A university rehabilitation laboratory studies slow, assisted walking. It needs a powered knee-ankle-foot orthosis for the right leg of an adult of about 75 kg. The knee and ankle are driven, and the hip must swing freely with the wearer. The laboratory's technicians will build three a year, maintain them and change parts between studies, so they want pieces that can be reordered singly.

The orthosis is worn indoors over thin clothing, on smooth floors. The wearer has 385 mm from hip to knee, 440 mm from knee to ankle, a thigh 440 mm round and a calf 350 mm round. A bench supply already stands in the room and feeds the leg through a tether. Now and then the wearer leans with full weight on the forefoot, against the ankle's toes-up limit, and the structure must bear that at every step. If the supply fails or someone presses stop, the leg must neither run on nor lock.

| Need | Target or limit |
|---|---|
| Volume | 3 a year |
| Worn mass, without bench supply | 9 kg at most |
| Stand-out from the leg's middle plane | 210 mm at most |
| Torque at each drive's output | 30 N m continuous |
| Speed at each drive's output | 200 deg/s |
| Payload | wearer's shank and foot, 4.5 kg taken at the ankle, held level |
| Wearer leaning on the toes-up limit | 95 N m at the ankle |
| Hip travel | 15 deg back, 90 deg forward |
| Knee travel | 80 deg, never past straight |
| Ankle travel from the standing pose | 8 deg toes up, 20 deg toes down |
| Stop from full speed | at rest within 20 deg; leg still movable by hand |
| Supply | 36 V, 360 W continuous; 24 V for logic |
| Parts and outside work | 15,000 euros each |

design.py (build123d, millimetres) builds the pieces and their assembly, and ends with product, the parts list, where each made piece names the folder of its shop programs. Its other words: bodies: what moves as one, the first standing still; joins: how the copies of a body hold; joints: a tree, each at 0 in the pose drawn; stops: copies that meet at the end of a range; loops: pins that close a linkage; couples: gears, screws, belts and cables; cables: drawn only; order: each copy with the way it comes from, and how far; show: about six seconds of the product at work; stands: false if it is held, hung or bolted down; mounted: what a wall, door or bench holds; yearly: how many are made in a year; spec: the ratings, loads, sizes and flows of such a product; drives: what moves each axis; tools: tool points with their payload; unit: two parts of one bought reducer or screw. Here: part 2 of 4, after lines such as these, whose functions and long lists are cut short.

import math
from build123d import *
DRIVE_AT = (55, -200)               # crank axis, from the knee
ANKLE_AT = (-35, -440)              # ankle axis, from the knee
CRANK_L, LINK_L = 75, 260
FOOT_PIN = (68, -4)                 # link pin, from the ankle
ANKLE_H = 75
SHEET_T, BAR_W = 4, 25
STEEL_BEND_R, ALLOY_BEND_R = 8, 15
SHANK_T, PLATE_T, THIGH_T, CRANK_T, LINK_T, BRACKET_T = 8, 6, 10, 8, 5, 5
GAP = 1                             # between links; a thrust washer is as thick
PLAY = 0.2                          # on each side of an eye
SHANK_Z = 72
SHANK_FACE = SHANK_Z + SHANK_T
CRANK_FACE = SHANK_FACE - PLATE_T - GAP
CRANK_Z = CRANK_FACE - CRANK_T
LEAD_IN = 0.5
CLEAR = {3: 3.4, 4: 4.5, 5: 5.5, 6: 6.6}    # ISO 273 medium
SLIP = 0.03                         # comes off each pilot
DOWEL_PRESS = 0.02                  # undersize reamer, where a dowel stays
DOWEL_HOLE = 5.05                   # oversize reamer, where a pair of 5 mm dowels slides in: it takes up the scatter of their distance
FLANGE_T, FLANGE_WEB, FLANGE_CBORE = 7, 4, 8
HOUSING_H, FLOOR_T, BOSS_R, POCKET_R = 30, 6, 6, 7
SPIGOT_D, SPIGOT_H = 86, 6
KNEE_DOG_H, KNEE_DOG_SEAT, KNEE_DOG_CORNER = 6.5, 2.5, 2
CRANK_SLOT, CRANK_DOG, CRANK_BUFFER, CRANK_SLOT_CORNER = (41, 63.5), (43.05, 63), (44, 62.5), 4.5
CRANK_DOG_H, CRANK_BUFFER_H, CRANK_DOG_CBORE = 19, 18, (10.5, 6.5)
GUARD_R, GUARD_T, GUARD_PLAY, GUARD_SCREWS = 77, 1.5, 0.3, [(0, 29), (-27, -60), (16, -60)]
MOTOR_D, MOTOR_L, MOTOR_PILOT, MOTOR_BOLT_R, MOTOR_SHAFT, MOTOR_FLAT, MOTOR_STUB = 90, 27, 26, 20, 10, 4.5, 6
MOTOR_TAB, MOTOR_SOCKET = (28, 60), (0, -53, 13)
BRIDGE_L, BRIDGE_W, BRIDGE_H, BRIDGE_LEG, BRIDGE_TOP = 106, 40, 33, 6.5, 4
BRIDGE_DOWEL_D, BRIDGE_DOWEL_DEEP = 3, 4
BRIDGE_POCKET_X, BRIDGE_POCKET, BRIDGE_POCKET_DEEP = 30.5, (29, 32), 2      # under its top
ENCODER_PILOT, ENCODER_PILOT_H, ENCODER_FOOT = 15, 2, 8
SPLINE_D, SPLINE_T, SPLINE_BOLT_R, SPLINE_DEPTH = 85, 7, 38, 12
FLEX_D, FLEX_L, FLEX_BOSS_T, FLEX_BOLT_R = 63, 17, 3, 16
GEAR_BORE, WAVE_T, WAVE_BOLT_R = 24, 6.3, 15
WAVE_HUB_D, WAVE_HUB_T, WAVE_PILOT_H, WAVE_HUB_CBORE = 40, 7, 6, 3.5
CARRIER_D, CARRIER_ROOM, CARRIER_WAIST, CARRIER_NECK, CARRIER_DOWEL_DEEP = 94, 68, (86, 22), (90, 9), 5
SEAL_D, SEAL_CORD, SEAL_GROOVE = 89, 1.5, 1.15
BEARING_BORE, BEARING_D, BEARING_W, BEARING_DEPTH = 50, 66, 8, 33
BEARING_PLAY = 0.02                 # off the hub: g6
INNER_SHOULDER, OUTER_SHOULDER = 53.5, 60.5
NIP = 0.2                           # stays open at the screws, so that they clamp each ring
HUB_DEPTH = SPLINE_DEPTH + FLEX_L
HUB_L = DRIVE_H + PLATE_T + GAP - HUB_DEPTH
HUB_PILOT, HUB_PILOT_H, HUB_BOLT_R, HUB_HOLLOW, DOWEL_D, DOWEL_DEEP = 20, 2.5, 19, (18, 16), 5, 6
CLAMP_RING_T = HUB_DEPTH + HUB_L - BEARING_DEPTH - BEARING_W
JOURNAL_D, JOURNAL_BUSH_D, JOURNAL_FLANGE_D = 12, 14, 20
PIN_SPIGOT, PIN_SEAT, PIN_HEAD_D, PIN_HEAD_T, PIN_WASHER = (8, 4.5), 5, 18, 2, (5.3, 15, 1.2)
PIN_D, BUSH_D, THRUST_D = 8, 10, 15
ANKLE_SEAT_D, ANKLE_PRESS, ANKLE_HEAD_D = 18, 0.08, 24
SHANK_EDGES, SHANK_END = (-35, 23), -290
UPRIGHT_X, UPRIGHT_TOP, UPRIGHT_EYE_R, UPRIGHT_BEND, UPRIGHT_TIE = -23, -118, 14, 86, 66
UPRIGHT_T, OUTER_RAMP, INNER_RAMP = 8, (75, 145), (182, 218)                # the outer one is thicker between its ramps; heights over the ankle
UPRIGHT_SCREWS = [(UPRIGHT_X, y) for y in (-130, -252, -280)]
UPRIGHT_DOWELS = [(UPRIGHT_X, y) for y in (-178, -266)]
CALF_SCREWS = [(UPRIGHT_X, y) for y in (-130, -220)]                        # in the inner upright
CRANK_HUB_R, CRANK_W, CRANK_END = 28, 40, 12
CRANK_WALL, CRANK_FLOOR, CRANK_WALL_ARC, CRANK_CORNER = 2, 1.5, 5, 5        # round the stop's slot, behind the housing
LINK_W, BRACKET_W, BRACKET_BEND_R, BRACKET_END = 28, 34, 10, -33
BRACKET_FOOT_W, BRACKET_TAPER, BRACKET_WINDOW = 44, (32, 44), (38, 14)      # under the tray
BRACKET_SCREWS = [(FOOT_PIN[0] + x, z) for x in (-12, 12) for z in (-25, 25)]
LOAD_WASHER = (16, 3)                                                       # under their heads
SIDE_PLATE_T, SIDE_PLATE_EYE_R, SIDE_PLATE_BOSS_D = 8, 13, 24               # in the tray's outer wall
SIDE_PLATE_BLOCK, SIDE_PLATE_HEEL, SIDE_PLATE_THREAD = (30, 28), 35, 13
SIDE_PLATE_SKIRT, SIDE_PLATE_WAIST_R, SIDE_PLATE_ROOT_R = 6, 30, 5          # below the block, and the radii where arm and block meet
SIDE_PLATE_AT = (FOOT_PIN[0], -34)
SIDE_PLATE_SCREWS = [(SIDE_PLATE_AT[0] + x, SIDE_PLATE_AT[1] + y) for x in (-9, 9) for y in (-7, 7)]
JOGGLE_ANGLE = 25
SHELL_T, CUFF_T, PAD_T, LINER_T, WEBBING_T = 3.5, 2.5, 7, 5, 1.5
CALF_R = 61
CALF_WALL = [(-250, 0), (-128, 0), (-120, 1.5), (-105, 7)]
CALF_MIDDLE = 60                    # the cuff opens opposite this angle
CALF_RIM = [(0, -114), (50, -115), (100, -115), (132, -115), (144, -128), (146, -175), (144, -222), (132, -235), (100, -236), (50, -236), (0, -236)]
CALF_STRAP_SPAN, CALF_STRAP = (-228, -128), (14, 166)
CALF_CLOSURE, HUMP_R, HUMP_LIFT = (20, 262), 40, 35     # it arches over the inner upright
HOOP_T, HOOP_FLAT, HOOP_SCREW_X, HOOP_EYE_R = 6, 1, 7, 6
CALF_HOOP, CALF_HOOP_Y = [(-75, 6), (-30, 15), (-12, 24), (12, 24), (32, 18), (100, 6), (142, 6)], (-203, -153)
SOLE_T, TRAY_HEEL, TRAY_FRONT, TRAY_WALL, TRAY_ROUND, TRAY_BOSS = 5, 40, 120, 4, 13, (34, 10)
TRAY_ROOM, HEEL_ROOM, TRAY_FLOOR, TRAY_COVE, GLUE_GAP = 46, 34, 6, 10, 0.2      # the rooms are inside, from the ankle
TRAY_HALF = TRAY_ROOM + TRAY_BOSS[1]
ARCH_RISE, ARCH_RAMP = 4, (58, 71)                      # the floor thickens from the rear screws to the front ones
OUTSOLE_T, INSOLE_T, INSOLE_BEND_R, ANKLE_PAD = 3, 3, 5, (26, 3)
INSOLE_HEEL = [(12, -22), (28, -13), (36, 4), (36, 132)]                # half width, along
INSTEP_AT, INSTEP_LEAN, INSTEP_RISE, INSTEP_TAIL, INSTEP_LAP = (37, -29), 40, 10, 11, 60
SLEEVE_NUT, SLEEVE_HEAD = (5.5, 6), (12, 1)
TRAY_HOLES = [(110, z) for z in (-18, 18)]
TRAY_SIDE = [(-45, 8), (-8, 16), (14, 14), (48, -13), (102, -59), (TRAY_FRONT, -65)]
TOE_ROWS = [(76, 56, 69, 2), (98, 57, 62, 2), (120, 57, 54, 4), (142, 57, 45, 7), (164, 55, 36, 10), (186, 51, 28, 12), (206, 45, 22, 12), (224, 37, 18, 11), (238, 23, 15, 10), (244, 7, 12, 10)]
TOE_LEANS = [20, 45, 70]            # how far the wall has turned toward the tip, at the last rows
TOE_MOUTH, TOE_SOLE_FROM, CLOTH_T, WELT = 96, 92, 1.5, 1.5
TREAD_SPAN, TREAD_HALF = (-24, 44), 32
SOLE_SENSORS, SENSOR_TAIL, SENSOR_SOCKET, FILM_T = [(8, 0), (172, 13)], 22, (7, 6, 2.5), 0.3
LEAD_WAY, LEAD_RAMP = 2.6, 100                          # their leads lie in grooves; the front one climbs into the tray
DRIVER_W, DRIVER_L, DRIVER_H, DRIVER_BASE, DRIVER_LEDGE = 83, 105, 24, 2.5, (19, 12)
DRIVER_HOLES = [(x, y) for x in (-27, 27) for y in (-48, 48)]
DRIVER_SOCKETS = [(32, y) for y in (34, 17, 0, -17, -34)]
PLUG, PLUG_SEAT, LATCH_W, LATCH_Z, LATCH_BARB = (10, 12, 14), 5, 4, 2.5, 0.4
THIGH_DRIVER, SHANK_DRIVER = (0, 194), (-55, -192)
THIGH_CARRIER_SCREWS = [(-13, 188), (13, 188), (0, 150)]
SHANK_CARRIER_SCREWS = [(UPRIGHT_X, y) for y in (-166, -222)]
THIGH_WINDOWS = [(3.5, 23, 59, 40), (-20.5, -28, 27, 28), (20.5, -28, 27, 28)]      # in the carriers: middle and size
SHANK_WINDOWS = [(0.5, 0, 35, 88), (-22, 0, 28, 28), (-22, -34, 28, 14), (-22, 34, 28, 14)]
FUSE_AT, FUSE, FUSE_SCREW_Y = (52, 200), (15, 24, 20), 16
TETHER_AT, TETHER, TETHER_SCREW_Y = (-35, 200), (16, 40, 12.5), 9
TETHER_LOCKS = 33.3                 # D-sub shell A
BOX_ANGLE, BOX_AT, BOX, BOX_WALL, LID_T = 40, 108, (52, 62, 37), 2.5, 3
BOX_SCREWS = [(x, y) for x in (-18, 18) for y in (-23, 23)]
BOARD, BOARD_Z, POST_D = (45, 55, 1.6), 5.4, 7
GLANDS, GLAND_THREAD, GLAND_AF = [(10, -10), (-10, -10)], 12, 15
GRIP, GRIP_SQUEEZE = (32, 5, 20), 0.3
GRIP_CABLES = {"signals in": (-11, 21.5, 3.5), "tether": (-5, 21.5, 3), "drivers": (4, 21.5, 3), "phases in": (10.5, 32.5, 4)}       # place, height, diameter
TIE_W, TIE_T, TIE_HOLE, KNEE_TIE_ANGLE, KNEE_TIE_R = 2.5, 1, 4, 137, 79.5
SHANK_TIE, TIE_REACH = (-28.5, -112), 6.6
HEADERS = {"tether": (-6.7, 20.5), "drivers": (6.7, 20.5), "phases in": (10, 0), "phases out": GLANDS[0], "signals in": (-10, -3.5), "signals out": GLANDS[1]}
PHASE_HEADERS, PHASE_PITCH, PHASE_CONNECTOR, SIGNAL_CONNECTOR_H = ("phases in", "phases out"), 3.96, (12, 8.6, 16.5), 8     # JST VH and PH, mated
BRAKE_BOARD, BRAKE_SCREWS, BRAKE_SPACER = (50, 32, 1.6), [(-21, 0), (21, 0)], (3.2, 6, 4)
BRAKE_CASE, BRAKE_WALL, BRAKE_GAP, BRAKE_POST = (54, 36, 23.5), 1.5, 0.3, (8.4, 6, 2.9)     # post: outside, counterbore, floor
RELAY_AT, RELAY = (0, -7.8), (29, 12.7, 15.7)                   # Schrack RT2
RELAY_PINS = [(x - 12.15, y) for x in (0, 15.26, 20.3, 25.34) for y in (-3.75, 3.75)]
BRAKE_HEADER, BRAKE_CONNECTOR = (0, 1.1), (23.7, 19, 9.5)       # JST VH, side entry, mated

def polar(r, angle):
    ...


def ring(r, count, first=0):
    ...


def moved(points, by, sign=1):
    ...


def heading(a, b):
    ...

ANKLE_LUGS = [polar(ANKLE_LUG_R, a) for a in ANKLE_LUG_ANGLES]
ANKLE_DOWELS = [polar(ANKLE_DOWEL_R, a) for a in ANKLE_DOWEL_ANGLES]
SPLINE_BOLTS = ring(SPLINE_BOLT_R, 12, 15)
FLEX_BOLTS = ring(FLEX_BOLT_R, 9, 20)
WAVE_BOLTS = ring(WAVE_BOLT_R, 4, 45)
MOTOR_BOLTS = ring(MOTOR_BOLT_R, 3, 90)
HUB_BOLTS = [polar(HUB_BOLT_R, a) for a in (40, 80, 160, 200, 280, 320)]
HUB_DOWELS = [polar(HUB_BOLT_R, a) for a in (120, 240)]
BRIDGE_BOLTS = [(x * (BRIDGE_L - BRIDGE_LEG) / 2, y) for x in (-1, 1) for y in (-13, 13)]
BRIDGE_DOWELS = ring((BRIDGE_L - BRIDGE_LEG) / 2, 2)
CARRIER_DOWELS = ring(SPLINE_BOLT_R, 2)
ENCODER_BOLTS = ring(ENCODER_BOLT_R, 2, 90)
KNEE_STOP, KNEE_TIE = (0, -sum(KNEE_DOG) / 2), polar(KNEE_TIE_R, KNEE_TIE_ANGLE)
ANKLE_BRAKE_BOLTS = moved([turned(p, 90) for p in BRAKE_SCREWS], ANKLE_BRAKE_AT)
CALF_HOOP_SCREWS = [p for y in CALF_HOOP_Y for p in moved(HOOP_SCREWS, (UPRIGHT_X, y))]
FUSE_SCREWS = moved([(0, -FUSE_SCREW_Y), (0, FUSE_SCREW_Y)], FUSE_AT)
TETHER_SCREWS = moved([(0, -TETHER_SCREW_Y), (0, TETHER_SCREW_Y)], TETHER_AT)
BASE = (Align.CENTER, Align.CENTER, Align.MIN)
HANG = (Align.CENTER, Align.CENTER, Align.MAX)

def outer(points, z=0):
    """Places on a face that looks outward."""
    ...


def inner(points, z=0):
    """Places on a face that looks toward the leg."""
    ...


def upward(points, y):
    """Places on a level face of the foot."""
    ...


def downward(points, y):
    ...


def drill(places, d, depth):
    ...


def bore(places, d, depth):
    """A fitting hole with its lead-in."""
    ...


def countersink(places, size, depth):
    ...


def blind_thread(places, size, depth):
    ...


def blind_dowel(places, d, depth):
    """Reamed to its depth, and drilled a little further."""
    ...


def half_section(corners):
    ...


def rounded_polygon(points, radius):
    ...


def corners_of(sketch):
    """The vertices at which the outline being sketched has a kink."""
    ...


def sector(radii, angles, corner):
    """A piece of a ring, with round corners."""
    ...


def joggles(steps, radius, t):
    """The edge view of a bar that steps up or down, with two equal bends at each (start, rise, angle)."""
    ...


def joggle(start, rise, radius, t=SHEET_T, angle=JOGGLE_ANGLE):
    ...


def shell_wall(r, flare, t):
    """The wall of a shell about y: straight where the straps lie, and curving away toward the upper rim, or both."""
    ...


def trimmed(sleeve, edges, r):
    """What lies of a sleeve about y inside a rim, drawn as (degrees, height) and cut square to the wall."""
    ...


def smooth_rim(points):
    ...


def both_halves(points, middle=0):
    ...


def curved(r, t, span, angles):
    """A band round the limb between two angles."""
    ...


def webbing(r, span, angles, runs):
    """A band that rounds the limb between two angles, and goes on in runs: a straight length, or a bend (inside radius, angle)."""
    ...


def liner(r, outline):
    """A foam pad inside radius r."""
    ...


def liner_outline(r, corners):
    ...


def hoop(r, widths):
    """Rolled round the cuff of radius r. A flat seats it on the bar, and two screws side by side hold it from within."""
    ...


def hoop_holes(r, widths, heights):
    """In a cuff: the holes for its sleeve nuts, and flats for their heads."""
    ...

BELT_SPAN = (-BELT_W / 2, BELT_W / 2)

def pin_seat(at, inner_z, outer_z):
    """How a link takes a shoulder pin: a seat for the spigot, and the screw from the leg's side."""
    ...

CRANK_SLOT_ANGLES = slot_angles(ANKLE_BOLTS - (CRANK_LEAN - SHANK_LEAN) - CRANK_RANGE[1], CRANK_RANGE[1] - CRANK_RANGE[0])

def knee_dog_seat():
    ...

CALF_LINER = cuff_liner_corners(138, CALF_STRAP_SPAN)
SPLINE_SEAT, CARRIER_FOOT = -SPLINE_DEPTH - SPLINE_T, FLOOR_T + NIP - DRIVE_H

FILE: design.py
CARRIER = [(SPLINE_D / 2, -FLANGE_WEB, LEAD_IN), (SPLINE_D / 2, SPLINE_SEAT), (CARRIER_ROOM / 2, SPLINE_SEAT), (CARRIER_ROOM / 2, CARRIER_FOOT + 2.3), (OUTER_SHOULDER / 2, CARRIER_FOOT + 2.3),
           (OUTER_SHOULDER / 2, -BEARING_DEPTH), ((BEARING_D - SLIP) / 2, -BEARING_DEPTH, LEAD_IN), ((BEARING_D - SLIP) / 2, CARRIER_FOOT), (CARRIER_WAIST[0] / 2, CARRIER_FOOT, LEAD_IN),
           (CARRIER_WAIST[0] / 2, -CARRIER_WAIST[1]), (CARRIER_NECK[0] / 2, -CARRIER_WAIST[1], LEAD_IN), (CARRIER_NECK[0] / 2, -CARRIER_NECK[1]), ((CARRIER_D - SLIP) / 2, -CARRIER_NECK[1], LEAD_IN),
           ((CARRIER_D - SLIP) / 2, -FLANGE_WEB - SEAL_GROOVE, 0.3), (SEAL_D / 2, -FLANGE_WEB - SEAL_GROOVE), (SEAL_D / 2, -FLANGE_WEB)]


def make_spline_carrier():
    """Lines up output bearing, circular spline and motor flange, and clamps the bearing's outer ring; two dowels pass the torque to the housing."""
    with BuildPart() as carrier:
        revolve(half_section(CARRIER), Axis.Z)
        drill(outer(SPLINE_BOLTS, SPLINE_SEAT), CLEAR[3], SPLINE_SEAT - CARRIER_FOOT)
        blind_dowel(inner(CARRIER_DOWELS, CARRIER_FOOT), DOWEL_HOLE, CARRIER_DOWEL_DEEP + 0.5)
    return carrier.part


HUB_SHOULDER, HUB_FACE, HUB_SEAT = HUB_DEPTH - BEARING_DEPTH, NIP - HUB_L, BEARING_BORE - BEARING_PLAY
HUB_FLEX_THREAD, HUB_LINK_THREAD = 8.5, 9.5
OUTPUT_HUB = [(0, HUB_PILOT_H), (0, -HUB_L - HUB_PILOT_H), ((HUB_PILOT - SLIP) / 2, -HUB_L - HUB_PILOT_H, LEAD_IN), ((HUB_PILOT - SLIP) / 2, HUB_FACE), (HUB_SEAT / 2, HUB_FACE, LEAD_IN),
              (HUB_SEAT / 2, HUB_SHOULDER), (INNER_SHOULDER / 2, HUB_SHOULDER), (INNER_SHOULDER / 2, 0, LEAD_IN), ((GEAR_BORE - SLIP) / 2, 0), ((GEAR_BORE - SLIP) / 2, HUB_PILOT_H, LEAD_IN)]


def make_output_hub():
    with BuildPart() as hub:
        revolve(half_section(OUTPUT_HUB), Axis.Z)
        drill(outer([(0, 0)], HUB_PILOT_H), *HUB_HOLLOW)
        blind_thread(outer(FLEX_BOLTS), 4, HUB_FLEX_THREAD)
        blind_thread(inner(HUB_BOLTS, HUB_FACE), 5, HUB_LINK_THREAD)
        blind_dowel(inner(HUB_DOWELS, HUB_FACE), DOWEL_D - DOWEL_PRESS, DOWEL_DEEP)
    return hub.part


CLAMP_RING = [(BEARING_BORE / 2 + 0.05, 0), (INNER_SHOULDER / 2, 0), (INNER_SHOULDER / 2, CLAMP_RING_T, 0.3), (BEARING_BORE / 2 + 0.05, CLAMP_RING_T, 0.3)]


def make_clamp_ring():
    with BuildPart() as clamp:
        revolve(half_section(CLAMP_RING), Axis.Z)
    return clamp.part


WAVE_HUB = [(MOTOR_SHAFT / 2, WAVE_HUB_T, LEAD_IN), (MOTOR_SHAFT / 2, -WAVE_PILOT_H), ((GEAR_BORE - SLIP) / 2, -WAVE_PILOT_H, LEAD_IN), ((GEAR_BORE - SLIP) / 2, 0), (WAVE_HUB_D / 2, 0), (WAVE_HUB_D / 2, WAVE_HUB_T, LEAD_IN)]
SET_SCREW_Z = 2.8
SET_SCREW = Pos(WAVE_HUB_D / 2, 0, SET_SCREW_Z) * Rot(0, 90, 0)


def make_wave_hub():
    with BuildPart() as hub:
        revolve(half_section(WAVE_HUB), Axis.Z)
        drill(outer(WAVE_BOLTS, WAVE_HUB_T), CLEAR[3], WAVE_HUB_T)
        drill(outer(WAVE_BOLTS, WAVE_HUB_T), 6, WAVE_HUB_CBORE)
        drill([SET_SCREW], 3, WAVE_HUB_D / 2)
    return hub.part


BRIDGE_THREAD = 6.5


def bridge_pockets():
    return [Pos(x, 0) * RectangleRounded(*BRIDGE_POCKET, 9) for x in (-BRIDGE_POCKET_X, BRIDGE_POCKET_X)]


def make_encoder_bridge():
    pockets = bridge_pockets()
    with BuildPart() as bridge:
        Box(BRIDGE_L, BRIDGE_W, BRIDGE_H, align=BASE)
        fillet(bridge.edges().filter_by(Axis.Z), 2)
        chamfer(bridge.edges().group_by(Axis.Z)[-1], LEAD_IN)
        Box(BRIDGE_L - 2 * BRIDGE_LEG, BRIDGE_W, BRIDGE_H - BRIDGE_TOP, align=BASE, mode=Mode.SUBTRACT)
        for pocket in pockets:
            extrude(pocket.moved(Pos(0, 0, BRIDGE_H - BRIDGE_TOP)), amount=BRIDGE_POCKET_DEEP, mode=Mode.SUBTRACT)
        bore(outer([(0, 0)], BRIDGE_H), ENCODER_PILOT, BRIDGE_TOP)
        drill(outer(ENCODER_BOLTS, BRIDGE_H), 3, BRIDGE_TOP)
        blind_thread(inner(BRIDGE_BOLTS), 3, BRIDGE_THREAD)
        blind_dowel(inner(BRIDGE_DOWELS), BRIDGE_DOWEL_D - DOWEL_PRESS, BRIDGE_DOWEL_DEEP)
    return bridge.part


# ---- Shank

def hub_holes(t):
    """How a link takes the output hub: pilot, two dowels, six screws from the leg's side."""
    bore(outer([(0, 0)], t), HUB_PILOT, t)
    bore(outer(HUB_DOWELS, t), DOWEL_HOLE, t)
    countersink(inner(HUB_BOLTS), 5, t)


def shank_bar_outline():
    rear, front = SHANK_EDGES
    with BuildSketch() as outline:
        Circle(-rear)
        with Locations((rear, 0)):
            Rectangle(front - rear, -SHANK_END, align=(Align.MIN, Align.MAX))
        with Locations(DRIVE_AT):                                   # clears the ankle housing's spigot
            Circle(SPIGOT_D / 2 + 0.3, mode=Mode.SUBTRACT)
        fillet(corners_of(outline), 4)
    return outline.sketch


def make_shank_bar():
    with BuildPart() as bar:
        extrude(shank_bar_outline(), amount=SHANK_T)
        hub_holes(SHANK_T)
        drill(outer(moved(ANKLE_LUGS, DRIVE_AT), SHANK_T), 5, SHANK_T)
        bore(outer(moved(ANKLE_DOWELS, DRIVE_AT), SHANK_T), DOWEL_HOLE, SHANK_T)
        countersink(outer(UPRIGHT_SCREWS, SHANK_T), 5, SHANK_T)
        bore(inner(UPRIGHT_DOWELS), DOWEL_D - DOWEL_PRESS, SHANK_T)
        extrude(knee_dog_seat().moved(Pos(0, 0, SHANK_T)), amount=KNEE_DOG_SEAT, dir=(0, 0, -1), mode=Mode.SUBTRACT)
        countersink(inner([KNEE_STOP]), 5, SHANK_T)
        drill(outer(SHANK_CARRIER_SCREWS + CALF_HOOP_SCREWS, SHANK_T), 4, SHANK_T)
        drill(inner(GUARD_SCREWS), 3, SHANK_T)
        drill(outer([SHANK_TIE], SHANK_T), TIE_HOLE, SHANK_T)
    return bar.part


def make_knee_guard():
    """A disc that turns with the shank bar, level with its outer face: the knee plate's slot is covered at every angle."""
    room = offset(shank_bar_outline(), GUARD_PLAY)
    with BuildPart() as guard:
        with Locations((0, 0, SHANK_T)):
            Cylinder(GUARD_R, GUARD_T, align=HANG)
        extrude(offset(room, GUARD_T).moved(Pos(0, 0, -GUARD_T)), amount=SHANK_T + GUARD_T, dir=(0, 0, 1))
        extrude(room, amount=SHANK_T, dir=(0, 0, 1), mode=Mode.SUBTRACT)
        Cylinder(GUARD_R, 3 * SHANK_T, mode=Mode.INTERSECT)
        drill(inner(GUARD_SCREWS, -GUARD_T), CLEAR[3], GUARD_T)
    return guard.part


CALF_STRAP_R = CALF_R + CUFF_T + HOOP_T
CALF_PAD = CALF_STRAP_R - HOOP_FLAT
CALF_Z = SHANK_Z - UPRIGHT_T - CALF_PAD
UPRIGHT_OFFSET = UPRIGHT_X - ANKLE_AT[0]
UPRIGHT_Z = TRAY_HALF + GAP + PLAY
UPRIGHT_FACE = SHANK_Z - UPRIGHT_Z
UPRIGHT_RISE = UPRIGHT_FACE - UPRIGHT_T
INNER_JOGGLE = (UPRIGHT_BEND, CALF_Z - CALF_PAD + UPRIGHT_Z, ALLOY_BEND_R, SHEET_T, JOGGLE_ANGLE)


def from_ankle(points):
    return moved(points, ANKLE_AT, -1)


def upright_outline(grow=0):
    length = UPRIGHT_TOP - ANKLE_AT[1] + grow
    with BuildSketch() as outline:
        Circle(UPRIGHT_EYE_R)
        with Locations((UPRIGHT_OFFSET, (length - 4) / 2)):
            SlotOverall(length + 4, BAR_W, rotation=90)
        fillet(corners_of(outline), 6)
    return outline.sketch


def make_outer_upright():
    """Takes the link's force back to the shank bar. It is milled, not bent: thickest where it leaves the bar, and straight from there to its eye."""
    low, high = -2 * UPRIGHT_EYE_R, -ANKLE_AT[1]
    with BuildPart() as bar:
        with BuildSketch(Plane.YZ):
            Polygon((low, 0), (INNER_RAMP[0], 0), (INNER_RAMP[1], UPRIGHT_RISE), (high, UPRIGHT_RISE),
                    (high, UPRIGHT_FACE), (OUTER_RAMP[1], UPRIGHT_FACE), (OUTER_RAMP[0], UPRIGHT_T), (low, UPRIGHT_T), align=None)
        extrude(amount=50, both=True)
        extrude(upright_outline(), amount=40, both=True, mode=Mode.INTERSECT)
        bore(inner([(0, 0)]), JOURNAL_BUSH_D, UPRIGHT_T)
        drill(inner([(UPRIGHT_OFFSET, UPRIGHT_TIE)]), TIE_HOLE, UPRIGHT_T)
        drill(inner(from_ankle(CALF_HOOP_SCREWS)), CLEAR[4], UPRIGHT_FACE)
        drill(inner(from_ankle(UPRIGHT_SCREWS)), 5, UPRIGHT_FACE)
        bore(outer(from_ankle(UPRIGHT_DOWELS), UPRIGHT_FACE), DOWEL_HOLE, UPRIGHT_FACE)
    return bar.part


def make_inner_upright():
    with BuildPart() as bar:
        extrude(joggle(*INNER_JOGGLE), amount=50, both=True)
        extrude(upright_outline(), amount=40, both=True, mode=Mode.INTERSECT)
        bore(inner([(0, 0)]), BUSH_D, SHEET_T)
        countersink(inner(from_ankle(CALF_SCREWS), INNER_JOGGLE[1]), 4, SHEET_T)
    return bar.part


def make_calf_hoop():
    return hoop(CALF_R, CALF_HOOP)


def make_calf_cuff():
    """Slides down into its hoops, and spreads their load over the shin."""
    screws = moved(CALF_SCREWS, (-UPRIGHT_X, 0))
    with BuildPart() as sleeve:
        revolve(shell_wall(CALF_R, CALF_WALL, CUFF_T).rotate(Axis.Y, 180 + CALF_MIDDLE - 90), Axis.Y)
    with BuildPart() as cuff:
        with BuildSketch():                                         # seat for the inner upright
            with Locations((0, sum(y for _, y in screws) / 2)):
                RectangleRounded(BAR_W, 106, 5)
        extrude(amount=-CALF_PAD)
        with Locations((0, -175, 0)):
            Cylinder(CALF_R + 2, 150, rotation=(90, 0, 0), mode=Mode.SUBTRACT)
        add(trimmed(sleeve.part.solid(), smooth_rim(both_halves(CALF_RIM, CALF_MIDDLE)), CALF_R))
        drill(inner(screws, -CALF_PAD), 5, 10)
        hoop_holes(CALF_R, CALF_HOOP, CALF_HOOP_Y)
    return cuff.part


def make_calf_liner():
    return liner(CALF_R, liner_outline(CALF_R, CALF_LINER))


def make_calf_strap():
    return curved(CALF_STRAP_R, WEBBING_T, CALF_STRAP_SPAN, CALF_STRAP)


CLOSURE_R = CALF_STRAP_R + WEBBING_T
HUMP_ANGLE = math.degrees(math.acos((CLOSURE_R - HUMP_R) / HUMP_LIFT))
HUMP_SIDE = polar(HUMP_LIFT, HUMP_ANGLE)[1]
CALF_CLOSURE_BAND = (CLOSURE_R, CALF_STRAP_SPAN, (CALF_CLOSURE[0], 180 - HUMP_ANGLE), [HUMP_SIDE, (HUMP_R, 2 * HUMP_ANGLE), HUMP_SIDE, (CLOSURE_R, CALF_CLOSURE[1] - 180 - HUMP_ANGLE)])


def make_calf_closure():
    """Sewn to the rear strap, which crosses the opening; its hooks hold on the front strap, over 160 mm as drawn."""
    return webbing(*CALF_CLOSURE_BAND)


# ---- Crank, link and foot

CRANK_RIM = CRANK_T + SPIGOT_H
CRANK_SLOT_FLOOR = SHANK_FACE - CRANK_Z - CRANK_DOG_H - LEAD_IN
CRANK_BACK = CRANK_SLOT_FLOOR - CRANK_FLOOR
CRANK_RIM_R, CRANK_BACK_R, CRANK_CASE_R = SPIGOT_D / 2 + GAP, CRANK_SLOT[0] - CRANK_WALL, CRANK_SLOT[1] + CRANK_WALL


def crank_case():
    """The fan that holds the stop's slot."""
    first, last = CRANK_SLOT_ANGLES[0] - CRANK_WALL_ARC, CRANK_SLOT_ANGLES[1] + CRANK_WALL_ARC
    with BuildSketch() as fan:
        with BuildLine():
            rim = CenterArc((0, 0), CRANK_CASE_R, first, last - first)
            Polyline(rim @ 1, (0, 0), rim @ 0)
        make_face()
        fillet(fan.vertices(), CRANK_CORNER)
    return fan.sketch


def crank_slot():
    return sector(CRANK_SLOT, CRANK_SLOT_ANGLES, CRANK_SLOT_CORNER)


def crank_outline():
    with BuildSketch() as outline:
        Circle(CRANK_HUB_R)
        Rectangle(CRANK_L + CRANK_END, CRANK_W, align=(Align.MIN, Align.CENTER))
        fillet(outline.vertices().group_by(Axis.X)[-1], 4)
        add(crank_case())
        fillet(corners_of(outline), POCKET_R)
    return outline.sketch


def make_crank():
    """The stop's slot is a blind pocket; its rim runs 1 mm from the back of the housing, which closes it."""
    with BuildPart() as crank:
        extrude(crank_outline(), amount=CRANK_T, dir=(0, 0, 1))
        for z, height, r in ((CRANK_T, SPIGOT_H, CRANK_RIM_R), (CRANK_BACK, -CRANK_BACK, CRANK_BACK_R)):
            with BuildSketch(Plane.XY.offset(z)):
                add(crank_case())
                Circle(r, mode=Mode.SUBTRACT)
            extrude(amount=height)
        extrude(crank_slot().moved(Pos(0, 0, CRANK_RIM)), amount=CRANK_RIM - CRANK_SLOT_FLOOR, dir=(0, 0, -1), mode=Mode.SUBTRACT)
        hub_holes(CRANK_T)
        pin_seat((CRANK_L, 0), 0, CRANK_T)
    return crank.part


def link_outline():
    with BuildSketch() as outline:
        with Locations((LINK_L / 2, 0)):
            SlotCenterToCenter(LINK_L, LINK_W)
    return outline.sketch


def make_link():
    with BuildPart() as link:
        extrude(link_outline(), amount=LINK_T)
        bore(inner([(0, 0), (LINK_L, 0)]), JOURNAL_BUSH_D, LINK_T)
    return link.part


FLOOR_Y = -ANKLE_H
SOLE_Y = FLOOR_Y + OUTSOLE_T
TRAY_Y = SOLE_Y + SOLE_T
BED_Y = TRAY_Y + TRAY_FLOOR
ARCH_Y = BED_Y + ARCH_RISE
LIP_ANGLE = -heading(*TRAY_SIDE[-2:])
ARCH_END, LIP_FROM = (TRAY_SIDE[-2][0] + (TRAY_SIDE[-2][1] - y) / math.tan(math.radians(LIP_ANGLE)) for y in (ARCH_Y, BED_Y))
ARCH = [(ARCH_RAMP[0], BED_Y), (ARCH_RAMP[1], ARCH_Y), (ARCH_END, ARCH_Y), (LIP_FROM, BED_Y)]
WASHER_SEATS = upward(BRACKET_SCREWS[:2], BED_Y) + upward(BRACKET_SCREWS[2:], ARCH_Y)
BRACKET_FACE = CRANK_FACE
BRACKET_TOP = FOOT_PIN[1] + 14


def bracket_outline(end):
    """Seen from above, or in the flat: wide where it is screwed to the tray."""
    side = [(BRACKET_END, BRACKET_FOOT_W / 2), (BRACKET_TAPER[0], BRACKET_FOOT_W / 2), (BRACKET_TAPER[1], BRACKET_W / 2), (end, BRACKET_W / 2)]
    with BuildSketch() as outline:
        add(rounded_polygon([(z, FOOT_PIN[0] - x) for z, x in side] + [(z, FOOT_PIN[0] + x) for z, x in side[::-1]], 5))
        with Locations((0, FOOT_PIN[0])):
            SlotOverall(*BRACKET_WINDOW, mode=Mode.SUBTRACT)
    return outline.sketch


def make_foot_bracket():
    with BuildPart() as bracket:
        with BuildSketch(Plane.YZ.offset(FOOT_PIN[0])):
            with BuildLine():
                FilletPolyline((SOLE_Y, BRACKET_END), (SOLE_Y, BRACKET_FACE), (BRACKET_TOP, BRACKET_FACE), radius=BRACKET_BEND_R + BRACKET_T)
                FilletPolyline((TRAY_Y, BRACKET_END), (TRAY_Y, BRACKET_FACE - BRACKET_T), (BRACKET_TOP, BRACKET_FACE - BRACKET_T), radius=BRACKET_BEND_R)
                Line((SOLE_Y, BRACKET_END), (TRAY_Y, BRACKET_END))
                Line((BRACKET_TOP, BRACKET_FACE), (BRACKET_TOP, BRACKET_FACE - BRACKET_T))
            make_face()
        extrude(amount=BRACKET_FOOT_W, both=True)
        extrude(Plane.ZX * bracket_outline(BRACKET_FACE + 10), amount=2 * ANKLE_H, both=True, mode=Mode.INTERSECT)
        fillet(bracket.edges().filter_by(Axis.Z).group_by(Axis.Y)[-1], 5)
        bore(outer([FOOT_PIN], BRACKET_FACE), PIN_SPIGOT[0], BRACKET_T)
        countersink(outer(SIDE_PLATE_SCREWS, BRACKET_FACE), 5, BRACKET_T)
        drill(upward(BRACKET_SCREWS, TRAY_Y), 4, BRACKET_T)
    return bracket.part


SIDE_PLATE_FACE, BLOCK_FACE = TRAY_ROOM + SIDE_PLATE_T, BRACKET_FACE - BRACKET_T
BLOCK_X = SIDE_PLATE_AT[0] - SIDE_PLATE_BLOCK[0] / 2
OPENING_X = BLOCK_X - SIDE_PLATE_ROOT_R / 2


def side_plate_outline():
    low, high, front = SIDE_PLATE_AT[1] - SIDE_PLATE_BLOCK[1] / 2, SIDE_PLATE_AT[1] + SIDE_PLATE_BLOCK[1] / 2, BLOCK_X + SIDE_PLATE_BLOCK[0]
    corners = [(SIDE_PLATE_HEEL, low - SIDE_PLATE_SKIRT), (front, low - SIDE_PLATE_SKIRT), (front, high), (BLOCK_X, high)]
    below, above = (polar(SIDE_PLATE_EYE_R, heading((0, 0), p) + side * math.degrees(math.acos(SIDE_PLATE_EYE_R / math.hypot(*p)))) for p, side in ((corners[0], -1), (corners[-1], 1)))
    with BuildSketch() as outline:
        with BuildLine():
            FilletPolyline(below, *corners, above, radius=[POCKET_R, POCKET_R, POCKET_R, SIDE_PLATE_WAIST_R])
            ThreePointArc(above, (-SIDE_PLATE_EYE_R, 0), below)
        make_face()
    return outline.sketch

def side_plate_step(gap=0):
    """Seen from above: what is milled off behind the block. The step has a round root."""
    with BuildSketch(Plane.ZX) as step:
        with Locations((SIDE_PLATE_FACE, BLOCK_X - gap)):
            RectangleRounded(30, 100, SIDE_PLATE_ROOT_R, align=(Align.MIN, Align.MAX))
    return step.sketch


def make_side_plate():
    """Joins the outer ankle pivot to the bracket, so that the link's force runs in metal; the tray's wall beds it all round."""
    with BuildPart() as plate:
        extrude(side_plate_outline().moved(Pos(0, 0, TRAY_ROOM)), amount=BLOCK_FACE - TRAY_ROOM, dir=(0, 0, 1))
        extrude(side_plate_step(), amount=ANKLE_H, both=True, mode=Mode.SUBTRACT)
        with Locations((0, 0, TRAY_HALF)):
            Cylinder(SIDE_PLATE_BOSS_D / 2, TRAY_HALF - SIDE_PLATE_FACE, align=HANG)
        pin_seat((0, 0), TRAY_ROOM, TRAY_HALF)
        blind_thread(outer(SIDE_PLATE_SCREWS, BLOCK_FACE), 5, SIDE_PLATE_THREAD)
        drill(outer([INSTEP_AT], SIDE_PLATE_FACE), SLEEVE_NUT[0] + 0.3, SIDE_PLATE_T)
    return plate.part


def tray_body(sides, heel, floor, radius):
    """The heel cup before its rim is cut: an oval heel, straight sides, a rounded sole."""
    half = (sides[1] - sides[0]) / 2
    with BuildPart() as cup:
        with BuildSketch(Plane.ZX.offset(floor)):
            with Locations((sum(sides) / 2, 0)):
                Ellipse(half, heel)
                Rectangle(2 * half, TRAY_FRONT + 30, align=(Align.CENTER, Align.MIN))
        extrude(amount=100)
        fillet([e for e in cup.edges().group_by(Axis.Y)[0] if e.center().X < TRAY_FRONT], radius)
    return cup.part


def tray_room(grow=0):
    """The arch stays standing in it: when the heel lifts, the wearer's weight rests on the lip, ahead of the bracket."""
    with BuildPart() as room:
        add(tray_body((-TRAY_ROOM - grow, TRAY_ROOM + grow), HEEL_ROOM + grow, BED_Y - grow, TRAY_COVE + grow))
        with BuildSketch():
            Polygon(*moved(ARCH[::-1], (0, -grow)), align=None)
        extrude(amount=TRAY_HALF, both=True, mode=Mode.SUBTRACT)
    return room.part


SENSOR_SOCKETS = [(x - SENSOR_TAIL, z) for x, z in SOLE_SENSORS]
SOCKET_ROOM = (SENSOR_SOCKET[1] + 2, SENSOR_SOCKET[0] + 1)


def lead_grooves():
    """From the heel sensor's socket, and from the tray's front edge, back along the floor and up behind the heel."""
    with BuildPart() as grooves:
        with Locations(*[(x, 0, z) for x, z in SENSOR_SOCKETS]):
            Box(250, 2 * ANKLE_H, LEAD_WAY, align=(Align.MAX, Align.CENTER, Align.CENTER))
        with Locations((SENSOR_SOCKETS[0][0], BED_Y, SENSOR_SOCKETS[0][1])):
            Box(SOCKET_ROOM[0], 10, SOCKET_ROOM[1])
        add(tray_room(LEAD_WAY - 0.2), mode=Mode.INTERSECT)
    return grooves.part


def make_foot_tray():
    boss_d, boss_t = TRAY_BOSS
    outside, inside = outer([(0, 0)], TRAY_HALF) + inner([(0, 0)], -TRAY_HALF), inner([(0, 0)], TRAY_ROOM) + outer([(0, 0)], -TRAY_ROOM)
    strap_holes = outer([INSTEP_AT], TRAY_HALF) + inner([INSTEP_AT], -TRAY_HALF)
    bed, opening = offset(side_plate_outline(), GLUE_GAP), BLOCK_X + SIDE_PLATE_BLOCK[0] + GLUE_GAP - OPENING_X
    with BuildPart() as plate_room:
        extrude(bed.moved(Pos(0, 0, TRAY_HALF)), amount=2 * boss_t, dir=(0, 0, -1))
        extrude(side_plate_step(GLUE_GAP), amount=ANKLE_H, both=True, mode=Mode.SUBTRACT)
    with BuildPart() as tray:
        add(tray_body((-TRAY_ROOM - TRAY_WALL, TRAY_HALF), TRAY_HEEL, TRAY_Y, TRAY_ROUND))
        with Locations(*outside):
            Cylinder(boss_d / 2, 2 * boss_t, align=HANG)
        with Locations(strap_holes[1]):
            Cylinder(SLEEVE_HEAD[0] / 2, boss_t, align=HANG)
        add(tray_room(), mode=Mode.SUBTRACT)
        with BuildSketch():
            with BuildLine():
                rim = FilletPolyline(TRAY_SIDE, radius=20)
                Polyline(rim @ 1, (TRAY_FRONT, FLOOR_Y), (TRAY_SIDE[0][0], FLOOR_Y), rim @ 0)
            make_face()
        extrude(amount=TRAY_HALF + 5, both=True, mode=Mode.INTERSECT)
        # The side plate's bed, and the openings for its boss and its block
        add(plate_room.part, mode=Mode.SUBTRACT)
        with BuildSketch(Plane.XY.offset(TRAY_ROOM)):
            add(bed)
            with Locations((OPENING_X, SIDE_PLATE_AT[1])):
                Rectangle(opening, 50, align=Align.MIN)
                Rectangle(opening, 100, align=(Align.MIN, Align.CENTER), mode=Mode.INTERSECT)
        extrude(amount=boss_t, mode=Mode.SUBTRACT)
        drill(outside[:1], SIDE_PLATE_BOSS_D + 2 * GLUE_GAP, boss_t)
        # The inner pin's seat, below a flat for the pad
        drill([inside[1] * Pos(0, 0, boss_t)], ANKLE_PAD[0] + 2 * GLUE_GAP, boss_t)
        drill(inside[1:], ANKLE_HEAD_D + 0.6, PIN_HEAD_T)
        drill(inside[1:], ANKLE_SEAT_D, boss_t)
        drill(strap_holes, CLEAR[4], boss_t)
        drill(outer([INSTEP_AT], -TRAY_ROOM), SLEEVE_NUT[0] + 0.3, SLEEVE_NUT[1])
        drill([seat * Pos(0, 0, ARCH_RISE) for seat in WASHER_SEATS], LOAD_WASHER[0] + 2 * GLUE_GAP, ARCH_RISE + LOAD_WASHER[1])
        drill(WASHER_SEATS, CLEAR[4], ARCH_Y - TRAY_Y)
        drill(downward(TRAY_HOLES, TRAY_Y), 4, ARCH_Y - TRAY_Y)
        add(lead_grooves(), mode=Mode.SUBTRACT)
        with Locations((LEAD_RAMP, BED_Y, SOLE_SENSORS[1][1])):
            Box(TRAY_FRONT, 2 * TRAY_FLOOR, LEAD_WAY, align=(Align.MIN, Align.CENTER, Align.CENTER), mode=Mode.SUBTRACT)
    return tray.part


def make_ankle_pad():
    """Foam between each pivot and the ankle bone."""
    with BuildPart() as pad:
        Cylinder(ANKLE_PAD[0] / 2, ANKLE_PAD[1], align=BASE)
    return pad.part


# The instep strap holds the foot down in the tray; it hooks on the tab from the other wall
INSTEP_R = TRAY_ROOM - WEBBING_T / 2
INSTEP_STRAP, INSTEP_TAB = [(r, BELT_SPAN, (-INSTEP_LAP, 90), [INSTEP_RISE + INSTEP_TAIL]) for r in (INSTEP_R, INSTEP_R - WEBBING_T)]


def instep_band(band):
    with BuildPart() as strap:
        add(webbing(*band))
        drill([Pos(band[0] + WEBBING_T, 0, -INSTEP_RISE) * Rot(0, 90, 0)], SLEEVE_NUT[0], WEBBING_T)
    return strap.part


def make_instep_strap():
    return instep_band(INSTEP_STRAP)


def make_instep_tab():
    return instep_band(INSTEP_TAB)


def toe_section(x, half, height, out, skirt):
    """Across the forefoot: an arch that stands on the sole, and runs on below it by skirt."""
    side = [(half, 0), (0.97 * half, 0.3 * height), (0.86 * half, 0.6 * height), (0.52 * half, 0.9 * height)]
    points = [Vector(x, TRAY_Y + y, out + z) for z, y in side + [(0, height)] + [(-z, y) for z, y in side[::-1]]]
    below = [points[-1], points[-1] - Vector(0, skirt), points[0] - Vector(0, skirt), points[0]]
    return Face(Wire([Edge.make_spline(points, parameters=[0, 0.8, 1.6, 2.7, 3.9, 5.1, 6.2, 7, 7.8]), *[Edge.make_line(a, b) for a, b in zip(below, below[1:])]]))


def toe_last():
    """The room in the forefoot cover."""
    walls = [polar(CLOTH_T, lean) for lean in [0] * (len(TOE_ROWS) - len(TOE_LEANS)) + TOE_LEANS]
    rows = [(x - along, half - across, height - across, out) for (x, half, height, out), (across, along) in zip(TOE_ROWS, walls)]
    with BuildPart() as last:
        loft([toe_section(*row, 10) for row in rows], clean=False)
    return last.part


def make_forefoot_cover():
    """Cloth, so that the toes bend at push-off."""
    with BuildPart() as cover:
        loft([toe_section(*row, 5) for row in TOE_ROWS], clean=False)
        add(toe_last(), mode=Mode.SUBTRACT)
        with Locations((TOE_MOUTH, TRAY_Y)):
            Box(200, 100, 200, align=(Align.MIN, Align.MIN, Align.CENTER), mode=Mode.INTERSECT)
    return cover.part


def sole_sides():
    """The inner and the outer edge of the sole under the forefoot."""
    rows = [(TOE_SOLE_FROM, *TOE_ROWS[1][1:]), *TOE_ROWS[2:]]
    return [[(x + WELT * (x > TOE_ROWS[-4][0]), side * (half + WELT) - out) for x, half, _, out in rows] for side in (1, -1)]


def toe_sole_outline():
    inner_side, outer_side = sole_sides()
    x, z = SENSOR_SOCKETS[1]
    with BuildSketch() as outline:
        add(rounded_polygon(outer_side + inner_side[::-1], 12))
        with Locations((x, -z)):                                    # room for the sensor's socket and lead
            RectangleRounded(*SOCKET_ROOM, 0.5, mode=Mode.SUBTRACT)
            Rectangle(x - LEAD_RAMP - 4, LEAD_WAY, align=(Align.MAX, Align.CENTER), mode=Mode.SUBTRACT)
    return outline.sketch


def make_toe_sole():
    """Firm EVA, between insole and outsole."""
    with BuildPart() as sole:
        extrude(toe_sole_outline(), amount=SOLE_T)
    return sole.part


def outsole_outline():
    inner_side, outer_side = sole_sides()
    rear = FOOT_PIN[0] - BRACKET_FOOT_W / 2
    return rounded_polygon([(rear, outer_side[0][1]), *outer_side[1:], *inner_side[::-1], (rear, -BRACKET_END)], 12)


def make_outsole():
    """Runs under bracket and toe sole, so that only rubber meets the floor."""
    with BuildPart() as sole:
        extrude(outsole_outline(), amount=OUTSOLE_T)
    return sole.part


ARCH_ANGLE = heading(*ARCH[:2])
INSOLE_STEPS = [(ARCH_RAMP[0] - (INSOLE_BEND_R + INSOLE_T) * math.tan(math.radians(ARCH_ANGLE / 2)), ARCH_RISE, ARCH_ANGLE),
                (ARCH_END - INSOLE_BEND_R * math.tan(math.radians(LIP_ANGLE / 2)), TRAY_Y - ARCH_Y, LIP_ANGLE)]


def insole_outline(grow=0):
    sides = [[(side * half, along + grow * (along > LIP_FROM)) for half, along in INSOLE_HEEL] + [(side * (half - 5) + out, along + grow) for along, half, _, out in TOE_ROWS[4:-2]] for side in (1, -1)]
    along, half, _, out = TOE_ROWS[-2]
    return rounded_polygon([*sides[0], *[(side * (half - 7) + out, along - 3 + grow) for side in (1, -1)], *sides[1][::-1]], 10)


def make_insole():
    """Covers screws, sensors and leads, climbs the tray's arch and steps down over its lip."""
    with BuildPart() as sole:
        extrude(joggles(INSOLE_STEPS, INSOLE_BEND_R, INSOLE_T), amount=80, both=True)
        extrude(insole_outline(), amount=20, both=True, mode=Mode.INTERSECT)
    return sole.part


def tread_outline():
    with BuildSketch() as outline:
        with Locations((sum(TREAD_SPAN) / 2, 0)):
            Rectangle(TREAD_SPAN[1] - TREAD_SPAN[0], 2 * TREAD_HALF)
        fillet(outline.vertices().group_by(Axis.X)[0], 26)
        fillet(outline.vertices().group_by(Axis.X)[-1], 3)
    return outline.sketch


def make_heel_tread():
    with BuildPart() as tread:
        extrude(tread_outline(), amount=TRAY_Y - FLOOR_Y)
    return tread.part


# ---- Electrics: made pieces

def carrier_outline(windows, fuse_ear=False):
    with BuildSketch() as outline:
        Rectangle(DRIVER_W, DRIVER_L + 3)
        if fuse_ear:
            with Locations(moved([FUSE_AT], THIGH_DRIVER, -1)[0]):
                Rectangle(FUSE[0] + 8, 2 * FUSE_SCREW_Y + 12)
        fillet(outline.vertices(), 3)
        for x, y, *size in windows:
            with Locations((x, y)):
                RectangleRounded(*size, 5, mode=Mode.SUBTRACT)
    return outline.sketch


def make_thigh_carrier():
    with BuildPart() as carrier:
        extrude(carrier_outline(THIGH_WINDOWS, fuse_ear=True), amount=SHEET_T)
        drill(outer(DRIVER_HOLES + moved(FUSE_SCREWS, THIGH_DRIVER, -1), SHEET_T), 3, SHEET_T)
        countersink(outer(moved(THIGH_CARRIER_SCREWS, THIGH_DRIVER, -1), SHEET_T), 4, SHEET_T)
        countersink(outer(moved(TETHER_SCREWS, THIGH_DRIVER, -1), SHEET_T), 3, SHEET_T)
    return carrier.part


def make_shank_carrier():
    with BuildPart() as carrier:
        extrude(carrier_outline(SHANK_WINDOWS), amount=SHEET_T)
        drill(outer(DRIVER_HOLES + moved(ANKLE_BRAKE_BOLTS, SHANK_DRIVER, -1), SHEET_T), 3, SHEET_T)
        countersink(outer(moved(SHANK_CARRIER_SCREWS, SHANK_DRIVER, -1), SHEET_T), 4, SHEET_T)
    return carrier.part


GRIP_Y, BOARD_TOP = (BOX[1] - BOX_WALL) / 2, BOARD_Z + BOARD[2]


def make_junction_box():
    with BuildPart() as box:
        with BuildSketch():
            RectangleRounded(*BOX[:2], 5)
        extrude(amount=BOX[2])
        with BuildSketch(Plane.XY.offset(BOX_WALL)):
            RectangleRounded(BOX[0] - 2 * BOX_WALL, BOX[1] - 2 * BOX_WALL, 3)
        extrude(amount=BOX[2], mode=Mode.SUBTRACT)
        with Locations(*outer(BOX_SCREWS)):
            Cylinder(POST_D / 2, BOARD_Z, align=BASE)
        drill(outer(BOX_SCREWS, BOARD_Z), CLEAR[3], BOARD_Z)
        with Locations((0, GRIP_Y, BOX[2])):                        # window for the cable grip
            Box(*GRIP, align=HANG, mode=Mode.SUBTRACT)
    return box.part


def grip_outline():
    """A slit leads to each cable's hole; the lid squeezes them shut."""
    with BuildSketch() as outline:
        with Locations((0, BOX[2] - GRIP[2])):
            Rectangle(GRIP[0], GRIP[2] + 1, align=(Align.CENTER, Align.MIN))
        for x, height, d in GRIP_CABLES.values():
            with Locations((x, height)):
                Circle((d - GRIP_SQUEEZE) / 2, mode=Mode.SUBTRACT)
                Rectangle(0.6, GRIP[2], align=(Align.CENTER, Align.MIN), mode=Mode.SUBTRACT)
    return outline.sketch


def make_cable_grip():
    with BuildPart() as grip:
        extrude(grip_outline(), amount=GRIP[1])
    return grip.part


def make_junction_lid():
    with BuildPart() as lid:
        with BuildSketch():
            RectangleRounded(*BOX[:2], 5)
        extrude(amount=LID_T)
        fillet(lid.edges().group_by(Axis.Z)[-1], 1.5)
        with Locations(*outer(BOX_SCREWS)):                         # posts that hold the board down
            Cylinder(POST_D / 2, BOX[2] - BOARD_TOP, align=HANG)
        drill(outer(BOX_SCREWS, LID_T), CLEAR[3], BOX[2])
        drill(outer(GLANDS, LID_T), GLAND_THREAD + 0.4, LID_T)
    return lid.part


def make_gait_board():
    with BuildPart() as board:
        with BuildSketch():
            RectangleRounded(*BOARD[:2], 2)
        extrude(amount=BOARD[2])
        drill(outer(BOX_SCREWS, BOARD[2]), 3.2, BOARD[2])
        for name in PHASE_HEADERS:
            drill(outer(moved([(k * PHASE_PITCH, 0) for k in (-1, 0, 1)], HEADERS[name]), BOARD[2]), 1.7, BOARD[2])
    return board.part


BRAKE_TOP = BRAKE_SPACER[2] + BRAKE_BOARD[2]
BRAKE_PINS = moved([((k - 2.5) * PHASE_PITCH, 0) for k in range(6)], BRAKE_HEADER)


def make_brake_board():
    with BuildPart() as board:
        with BuildSketch():
            RectangleRounded(*BRAKE_BOARD[:2], 2)
        extrude(amount=BRAKE_BOARD[2])
        for points, d in ((BRAKE_SCREWS, 3.2), (BRAKE_PINS, 1.7), (moved(RELAY_PINS, RELAY_AT), 1.3)):
            drill(outer(points, BRAKE_BOARD[2]), d, BRAKE_BOARD[2])
    return board.part


def make_brake_case():
    """A hood whose posts hold the board down; the plug looks out through its side."""
    length, width, height = BRAKE_CASE
    post_d, cbore_d, floor = BRAKE_POST
    with BuildPart() as case:
        with BuildSketch(Plane.XY.offset(BRAKE_GAP)):
            RectangleRounded(length, width, 4)
        extrude(amount=height - BRAKE_GAP)
        fillet(case.edges().group_by(Axis.Z)[-1], 2)
        with BuildSketch():
            RectangleRounded(length - 2 * BRAKE_WALL, width - 2 * BRAKE_WALL, 4 - BRAKE_WALL)
        extrude(amount=height - BRAKE_WALL, mode=Mode.SUBTRACT)
        with Locations(*outer(BRAKE_SCREWS, BRAKE_TOP)):
            Cylinder(post_d / 2, height - BRAKE_TOP - 1, align=BASE)
        drill(outer(BRAKE_SCREWS, height), CLEAR[3], height)
        drill(outer(BRAKE_SCREWS, height), cbore_d, height - BRAKE_TOP - floor)
        with Locations((0, width / 2)):
            Box(BRAKE_CONNECTOR[0] + 1, 4 * BRAKE_WALL, BRAKE_TOP + BRAKE_CONNECTOR[2] + 1, align=BASE, mode=Mode.SUBTRACT)
    return case.part


# ---- Bought units

def socket(places):
    """The mouth for a plug, with the groove that its latch catches in."""
    with Locations(*places):
        Box(*PLUG[:2], PLUG_SEAT, align=HANG, mode=Mode.SUBTRACT)
        with Locations((PLUG[0] / 2, 0, LATCH_Z - PLUG_SEAT)):
            Box(2 * LATCH_BARB + 0.2, LATCH_W + 0.4, LATCH_Z, align=HANG, mode=Mode.SUBTRACT)


def make_motor_stator():
    x, y, top = MOTOR_SOCKET
    with BuildPart() as stator:
        revolve(half_section([(5.2, -2), (MOTOR_PILOT / 2 - 0.01, -2, 0.3), (MOTOR_PILOT / 2 - 0.01, 0), (28, 0), (28, 3), (MOTOR_D / 2, 3), (MOTOR_D / 2, 4.6), (40, 4.6), (40, 23), (5.2, 23)]), Axis.Z)
        with Locations((0, -40, 3)):                                # the Hall board's tab and its socket
            Box(MOTOR_TAB[0], MOTOR_TAB[1] - 40, 1.6, align=(Align.CENTER, Align.MAX, Align.MIN))
        with Locations((x, y, 4.6)):
            Box(PLUG[1] + 8, PLUG[0] + 3, top - 4.6, align=BASE)
        socket([Pos(x, y, top) * Rot(0, 0, -90)])
        drill(inner(MOTOR_BOLTS), 5, 7)
    return stator.part


def make_motor_rotor():
    r, shaft, collar = MOTOR_D / 2, (MOTOR_SHAFT - 0.01) / 2, WAVE_HUB_T - SPLINE_DEPTH
    with BuildPart() as rotor:
        revolve(half_section([(0, -17), (shaft, -17, LEAD_IN), (shaft, collar), (6.5, collar), (6.5, -2.2), (5.15, -2.2), (5.15, 23.2), (r - 4, 23.2), (r - 4, 6.5), (r, 6.5), (r, MOTOR_L),
                              (MOTOR_STUB / 2, MOTOR_L), (MOTOR_STUB / 2, 43, LEAD_IN), (0, 43)]), Axis.Z)
        fillet(rotor.edges().filter_by_position(Axis.Z, MOTOR_L, MOTOR_L).sort_by(SortBy.RADIUS)[-1], 5)
        with Locations((MOTOR_FLAT, 0, collar)):
            Box(2, 10, 15, align=(Align.MIN, Align.CENTER, Align.MAX), mode=Mode.SUBTRACT)
    return rotor.part


def make_circular_spline():
    with BuildPart() as spline:
        revolve(half_section([(FLEX_D / 2 + 0.1, 0), (FLEX_D / 2 + 0.1, -SPLINE_T), (SPLINE_D / 2 - 0.01, -SPLINE_T, LEAD_IN), (SPLINE_D / 2 - 0.01, 0, LEAD_IN)]), Axis.Z)
        drill(outer(SPLINE_BOLTS), CLEAR[3], SPLINE_T)
    return spline.part


def make_flexspline():
    r, boss = FLEX_D / 2, FLEX_BOSS_T - FLEX_L
    with BuildPart() as cup:
        revolve(half_section([(r, 0), (r - 0.8, 0), (r - 0.8, boss - 1), (21, boss - 1), (21, boss), (GEAR_BORE / 2, boss), (GEAR_BORE / 2, -FLEX_L, LEAD_IN), (21, -FLEX_L), (21, boss - 1.8), (r, boss - 1.8)]), Axis.Z)
        drill(outer(FLEX_BOLTS, boss), CLEAR[4], FLEX_BOSS_T)
    return cup.part


def make_wave_generator():
    r = FLEX_D / 2 - 0.85
    with BuildPart() as cam:
        revolve(half_section([(GEAR_BORE / 2, 0, LEAD_IN), (GEAR_BORE / 2, -WAVE_T), (r, -WAVE_T, LEAD_IN), (r, 0), (28.5, 0), (28.5, -1), (24, -1), (24, 0)]), Axis.Z)
        drill(outer(WAVE_BOLTS), 3, WAVE_T)
    return cam.part


def tube(bore_d, d, length):
    with BuildPart() as ring_:
        Cylinder(d / 2, length, align=BASE)
        Hole(bore_d / 2)
    return ring_.part


def bearing_ring(bore_d, d):
    with BuildPart() as race:
        add(tube(bore_d, d, BEARING_W))
        chamfer([e for e in race.edges().filter_by(GeomType.CIRCLE) if round(2 * e.radius) in (BEARING_BORE, BEARING_D)], LEAD_IN)
    return race.part


def make_o_ring():
    with BuildPart() as seal:
        Torus((SEAL_D + SEAL_CORD) / 2, SEAL_CORD / 2)
    return seal.part


def encoder_socket(d, turn):
    return Rot(0, 0, turn) * Pos(d / 2 + 2, 0, 7) * Rot(0, 90, 0)


def encoder_body(d, height, turn):
    with BuildPart() as body:
        Cylinder(d / 2, height, align=BASE)
        fillet(body.edges().group_by(Axis.Z)[-1], 1.5)
        with Locations(encoder_socket(d, turn)):
            Box(PLUG[0] + 3, PLUG[1] + 3, 8, align=HANG)
        socket([encoder_socket(d, turn) * Rot(0, 0, 180)])
        drill(outer([(0, 0)], height), d - 9, 0.8)
        Cylinder((ENCODER_PILOT - SLIP) / 2, ENCODER_PILOT_H, align=HANG)
        drill(inner([(0, 0)]), 12.4, 11)
        drill(inner([(0, 0)], -ENCODER_PILOT_H), MOTOR_STUB + 2, ENCODER_PILOT_H)
        drill([Rot(0, 0, turn + 180) * Pos(d / 2, 0, 4) * Rot(0, 90, 0)], 2.5, d / 2)       # for the key of the hub's set screw
        drill(outer(ENCODER_BOLTS, height), 3.2, height)
        drill(outer(ENCODER_BOLTS, height), 5.8, height - ENCODER_FOOT)
    return body.part


def make_driver():
    ledge_w, ledge_h = DRIVER_LEDGE
    with BuildPart() as driver:
        Box(DRIVER_W, DRIVER_L, DRIVER_BASE, align=BASE)
        Box(DRIVER_W, DRIVER_L - 16, ledge_h, align=BASE)
        with Locations((-ledge_w / 2, 0)):
            Box(DRIVER_W - ledge_w, DRIVER_L - 16, DRIVER_H, align=BASE)
        fillet(driver.edges().group_by(Axis.Z)[-1], 1.5)
        with Locations(*[(-ledge_w / 2, y, DRIVER_H) for y in range(-36, 15, 10)]):
            Box(DRIVER_W, 2.5, 1.2, align=HANG, mode=Mode.SUBTRACT)
        socket(outer(DRIVER_SOCKETS, ledge_h))
        drill(outer(DRIVER_HOLES, DRIVER_BASE), CLEAR[3], DRIVER_BASE)
    return driver.part


def make_plug():
    with BuildPart() as plug:
        Box(*PLUG, align=BASE)
        chamfer(plug.edges().group_by(Axis.Z)[0], LEAD_IN)
        with Locations((PLUG[0] / 2, 0)):
            Box(4, LATCH_W + 1, PLUG[2] - 2, align=BASE, mode=Mode.SUBTRACT)
        with BuildSketch(Plane.XZ.shift_origin((PLUG[0] / 2, 0))):  # the latch: a thin arm with a barb
            Polygon((-0.9, 0.5), (-0.3, 0.5), (LATCH_BARB, LATCH_Z - 0.4), (LATCH_BARB, LATCH_Z), (0, LATCH_Z), (0, PLUG[2] - 2), (-0.9, PLUG[2] - 2), align=None)
        extrude(amount=LATCH_W / 2, both=True)
    return plug.part


def make_fuse_holder():
    with BuildPart() as holder:
        Box(*FUSE, align=BASE)
        fillet(holder.edges().filter_by(Axis.Z), 3)
        with BuildSketch():
            SlotCenterToCenter(2 * FUSE_SCREW_Y, 8, rotation=90)
        extrude(amount=DRIVER_BASE)
        drill(outer(moved(FUSE_SCREWS, FUSE_AT, -1), DRIVER_BASE), CLEAR[3], DRIVER_BASE)
    return holder.part


def make_tether_socket():
    """Looks backward; the tether's hood is screwed to its two locks."""
    with BuildPart() as inlet:
        Box(*TETHER, align=HANG)
        face = Plane((-TETHER[0] / 2, 0, -TETHER[2] / 2), x_dir=(0, 1, 0), z_dir=(-1, 0, 0))
        with BuildSketch(face) as shell:
            Trapezoid(25, 8, 80)
            fillet(shell.vertices(), 2)
            with Locations(*ring(TETHER_LOCKS / 2, 2)):
                RegularPolygon(2.5, 6, major_radius=False)
                Circle(1.5, mode=Mode.SUBTRACT)
            with Locations(*ring(6.9, 2)):
                Circle(2.4, mode=Mode.SUBTRACT)
        extrude(amount=6)
        drill(outer(moved(TETHER_SCREWS, TETHER_AT, -1)), 3, 5)
    return inlet.part


def make_phase_connector():
    with BuildPart() as connector:
        Box(*PHASE_CONNECTOR, align=BASE)
        with Locations(*[(x, PHASE_CONNECTOR[1] / 2, PHASE_CONNECTOR[2]) for x in (-4.5, 4.5)]):      # leaves the latch standing
            Box(4, 4, 13, align=HANG, mode=Mode.SUBTRACT)
    return connector.part


def make_relay():
    with BuildPart() as relay:
        Box(*RELAY, align=BASE)
        chamfer(relay.edges().group_by(Axis.Z)[-1], LEAD_IN)
    return relay.part


def make_brake_connector():
    """The plug is lower than its header, and stands out toward y."""
    width, length, height = BRAKE_CONNECTOR
    with BuildPart() as connector:
        Box(width, length, height, align=(Align.CENTER, Align.MIN, Align.MIN))
        with Locations(*[(side * width / 2, length, height) for side in (-1, 1)]):      # leaves the latch standing
            Box(width - 6, length, 2, align=HANG, mode=Mode.SUBTRACT)
    return connector.part


def make_sole_sensor():
    """The socket hangs below the film."""
    with BuildPart() as film:
        Cylinder(9, FILM_T, align=BASE)
        Box(SENSOR_TAIL, SENSOR_SOCKET[0], FILM_T, align=(Align.MAX, Align.CENTER, Align.MIN))
        with Locations((-SENSOR_TAIL, 0, FILM_T)):
            Box(SENSOR_SOCKET[1], SENSOR_SOCKET[0], SENSOR_SOCKET[2], align=HANG)
    return film.part


def make_load_washer():
    with BuildPart() as washer:
        Cylinder(LOAD_WASHER[0] / 2, LOAD_WASHER[1], align=HANG)
        countersink(outer([(0, 0)]), 4, LOAD_WASHER[1])
    return washer.part


def make_sleeve_nut():
    with BuildPart() as nut:
        revolve(half_section([(2, -SLEEVE_HEAD[1]), (SLEEVE_HEAD[0] / 2, -SLEEVE_HEAD[1], 0.6), (SLEEVE_HEAD[0] / 2, 0), (SLEEVE_NUT[0] / 2, 0), (SLEEVE_NUT[0] / 2, SLEEVE_NUT[1], 0.3), (2, SLEEVE_NUT[1])]), Axis.Z)
    return nut.part


def make_gland():
    with BuildPart() as gland:
        revolve(half_section([(3, -8), (6, -8), (6, 5.5), (8.4, 5.5), (8.4, 16), (6, 22), (3, 22)]), Axis.Z)
        with BuildSketch():
            RegularPolygon(GLAND_AF / 2, 6, major_radius=False)
            Circle(3, mode=Mode.SUBTRACT)
        extrude(amount=3.5)
    return gland.part
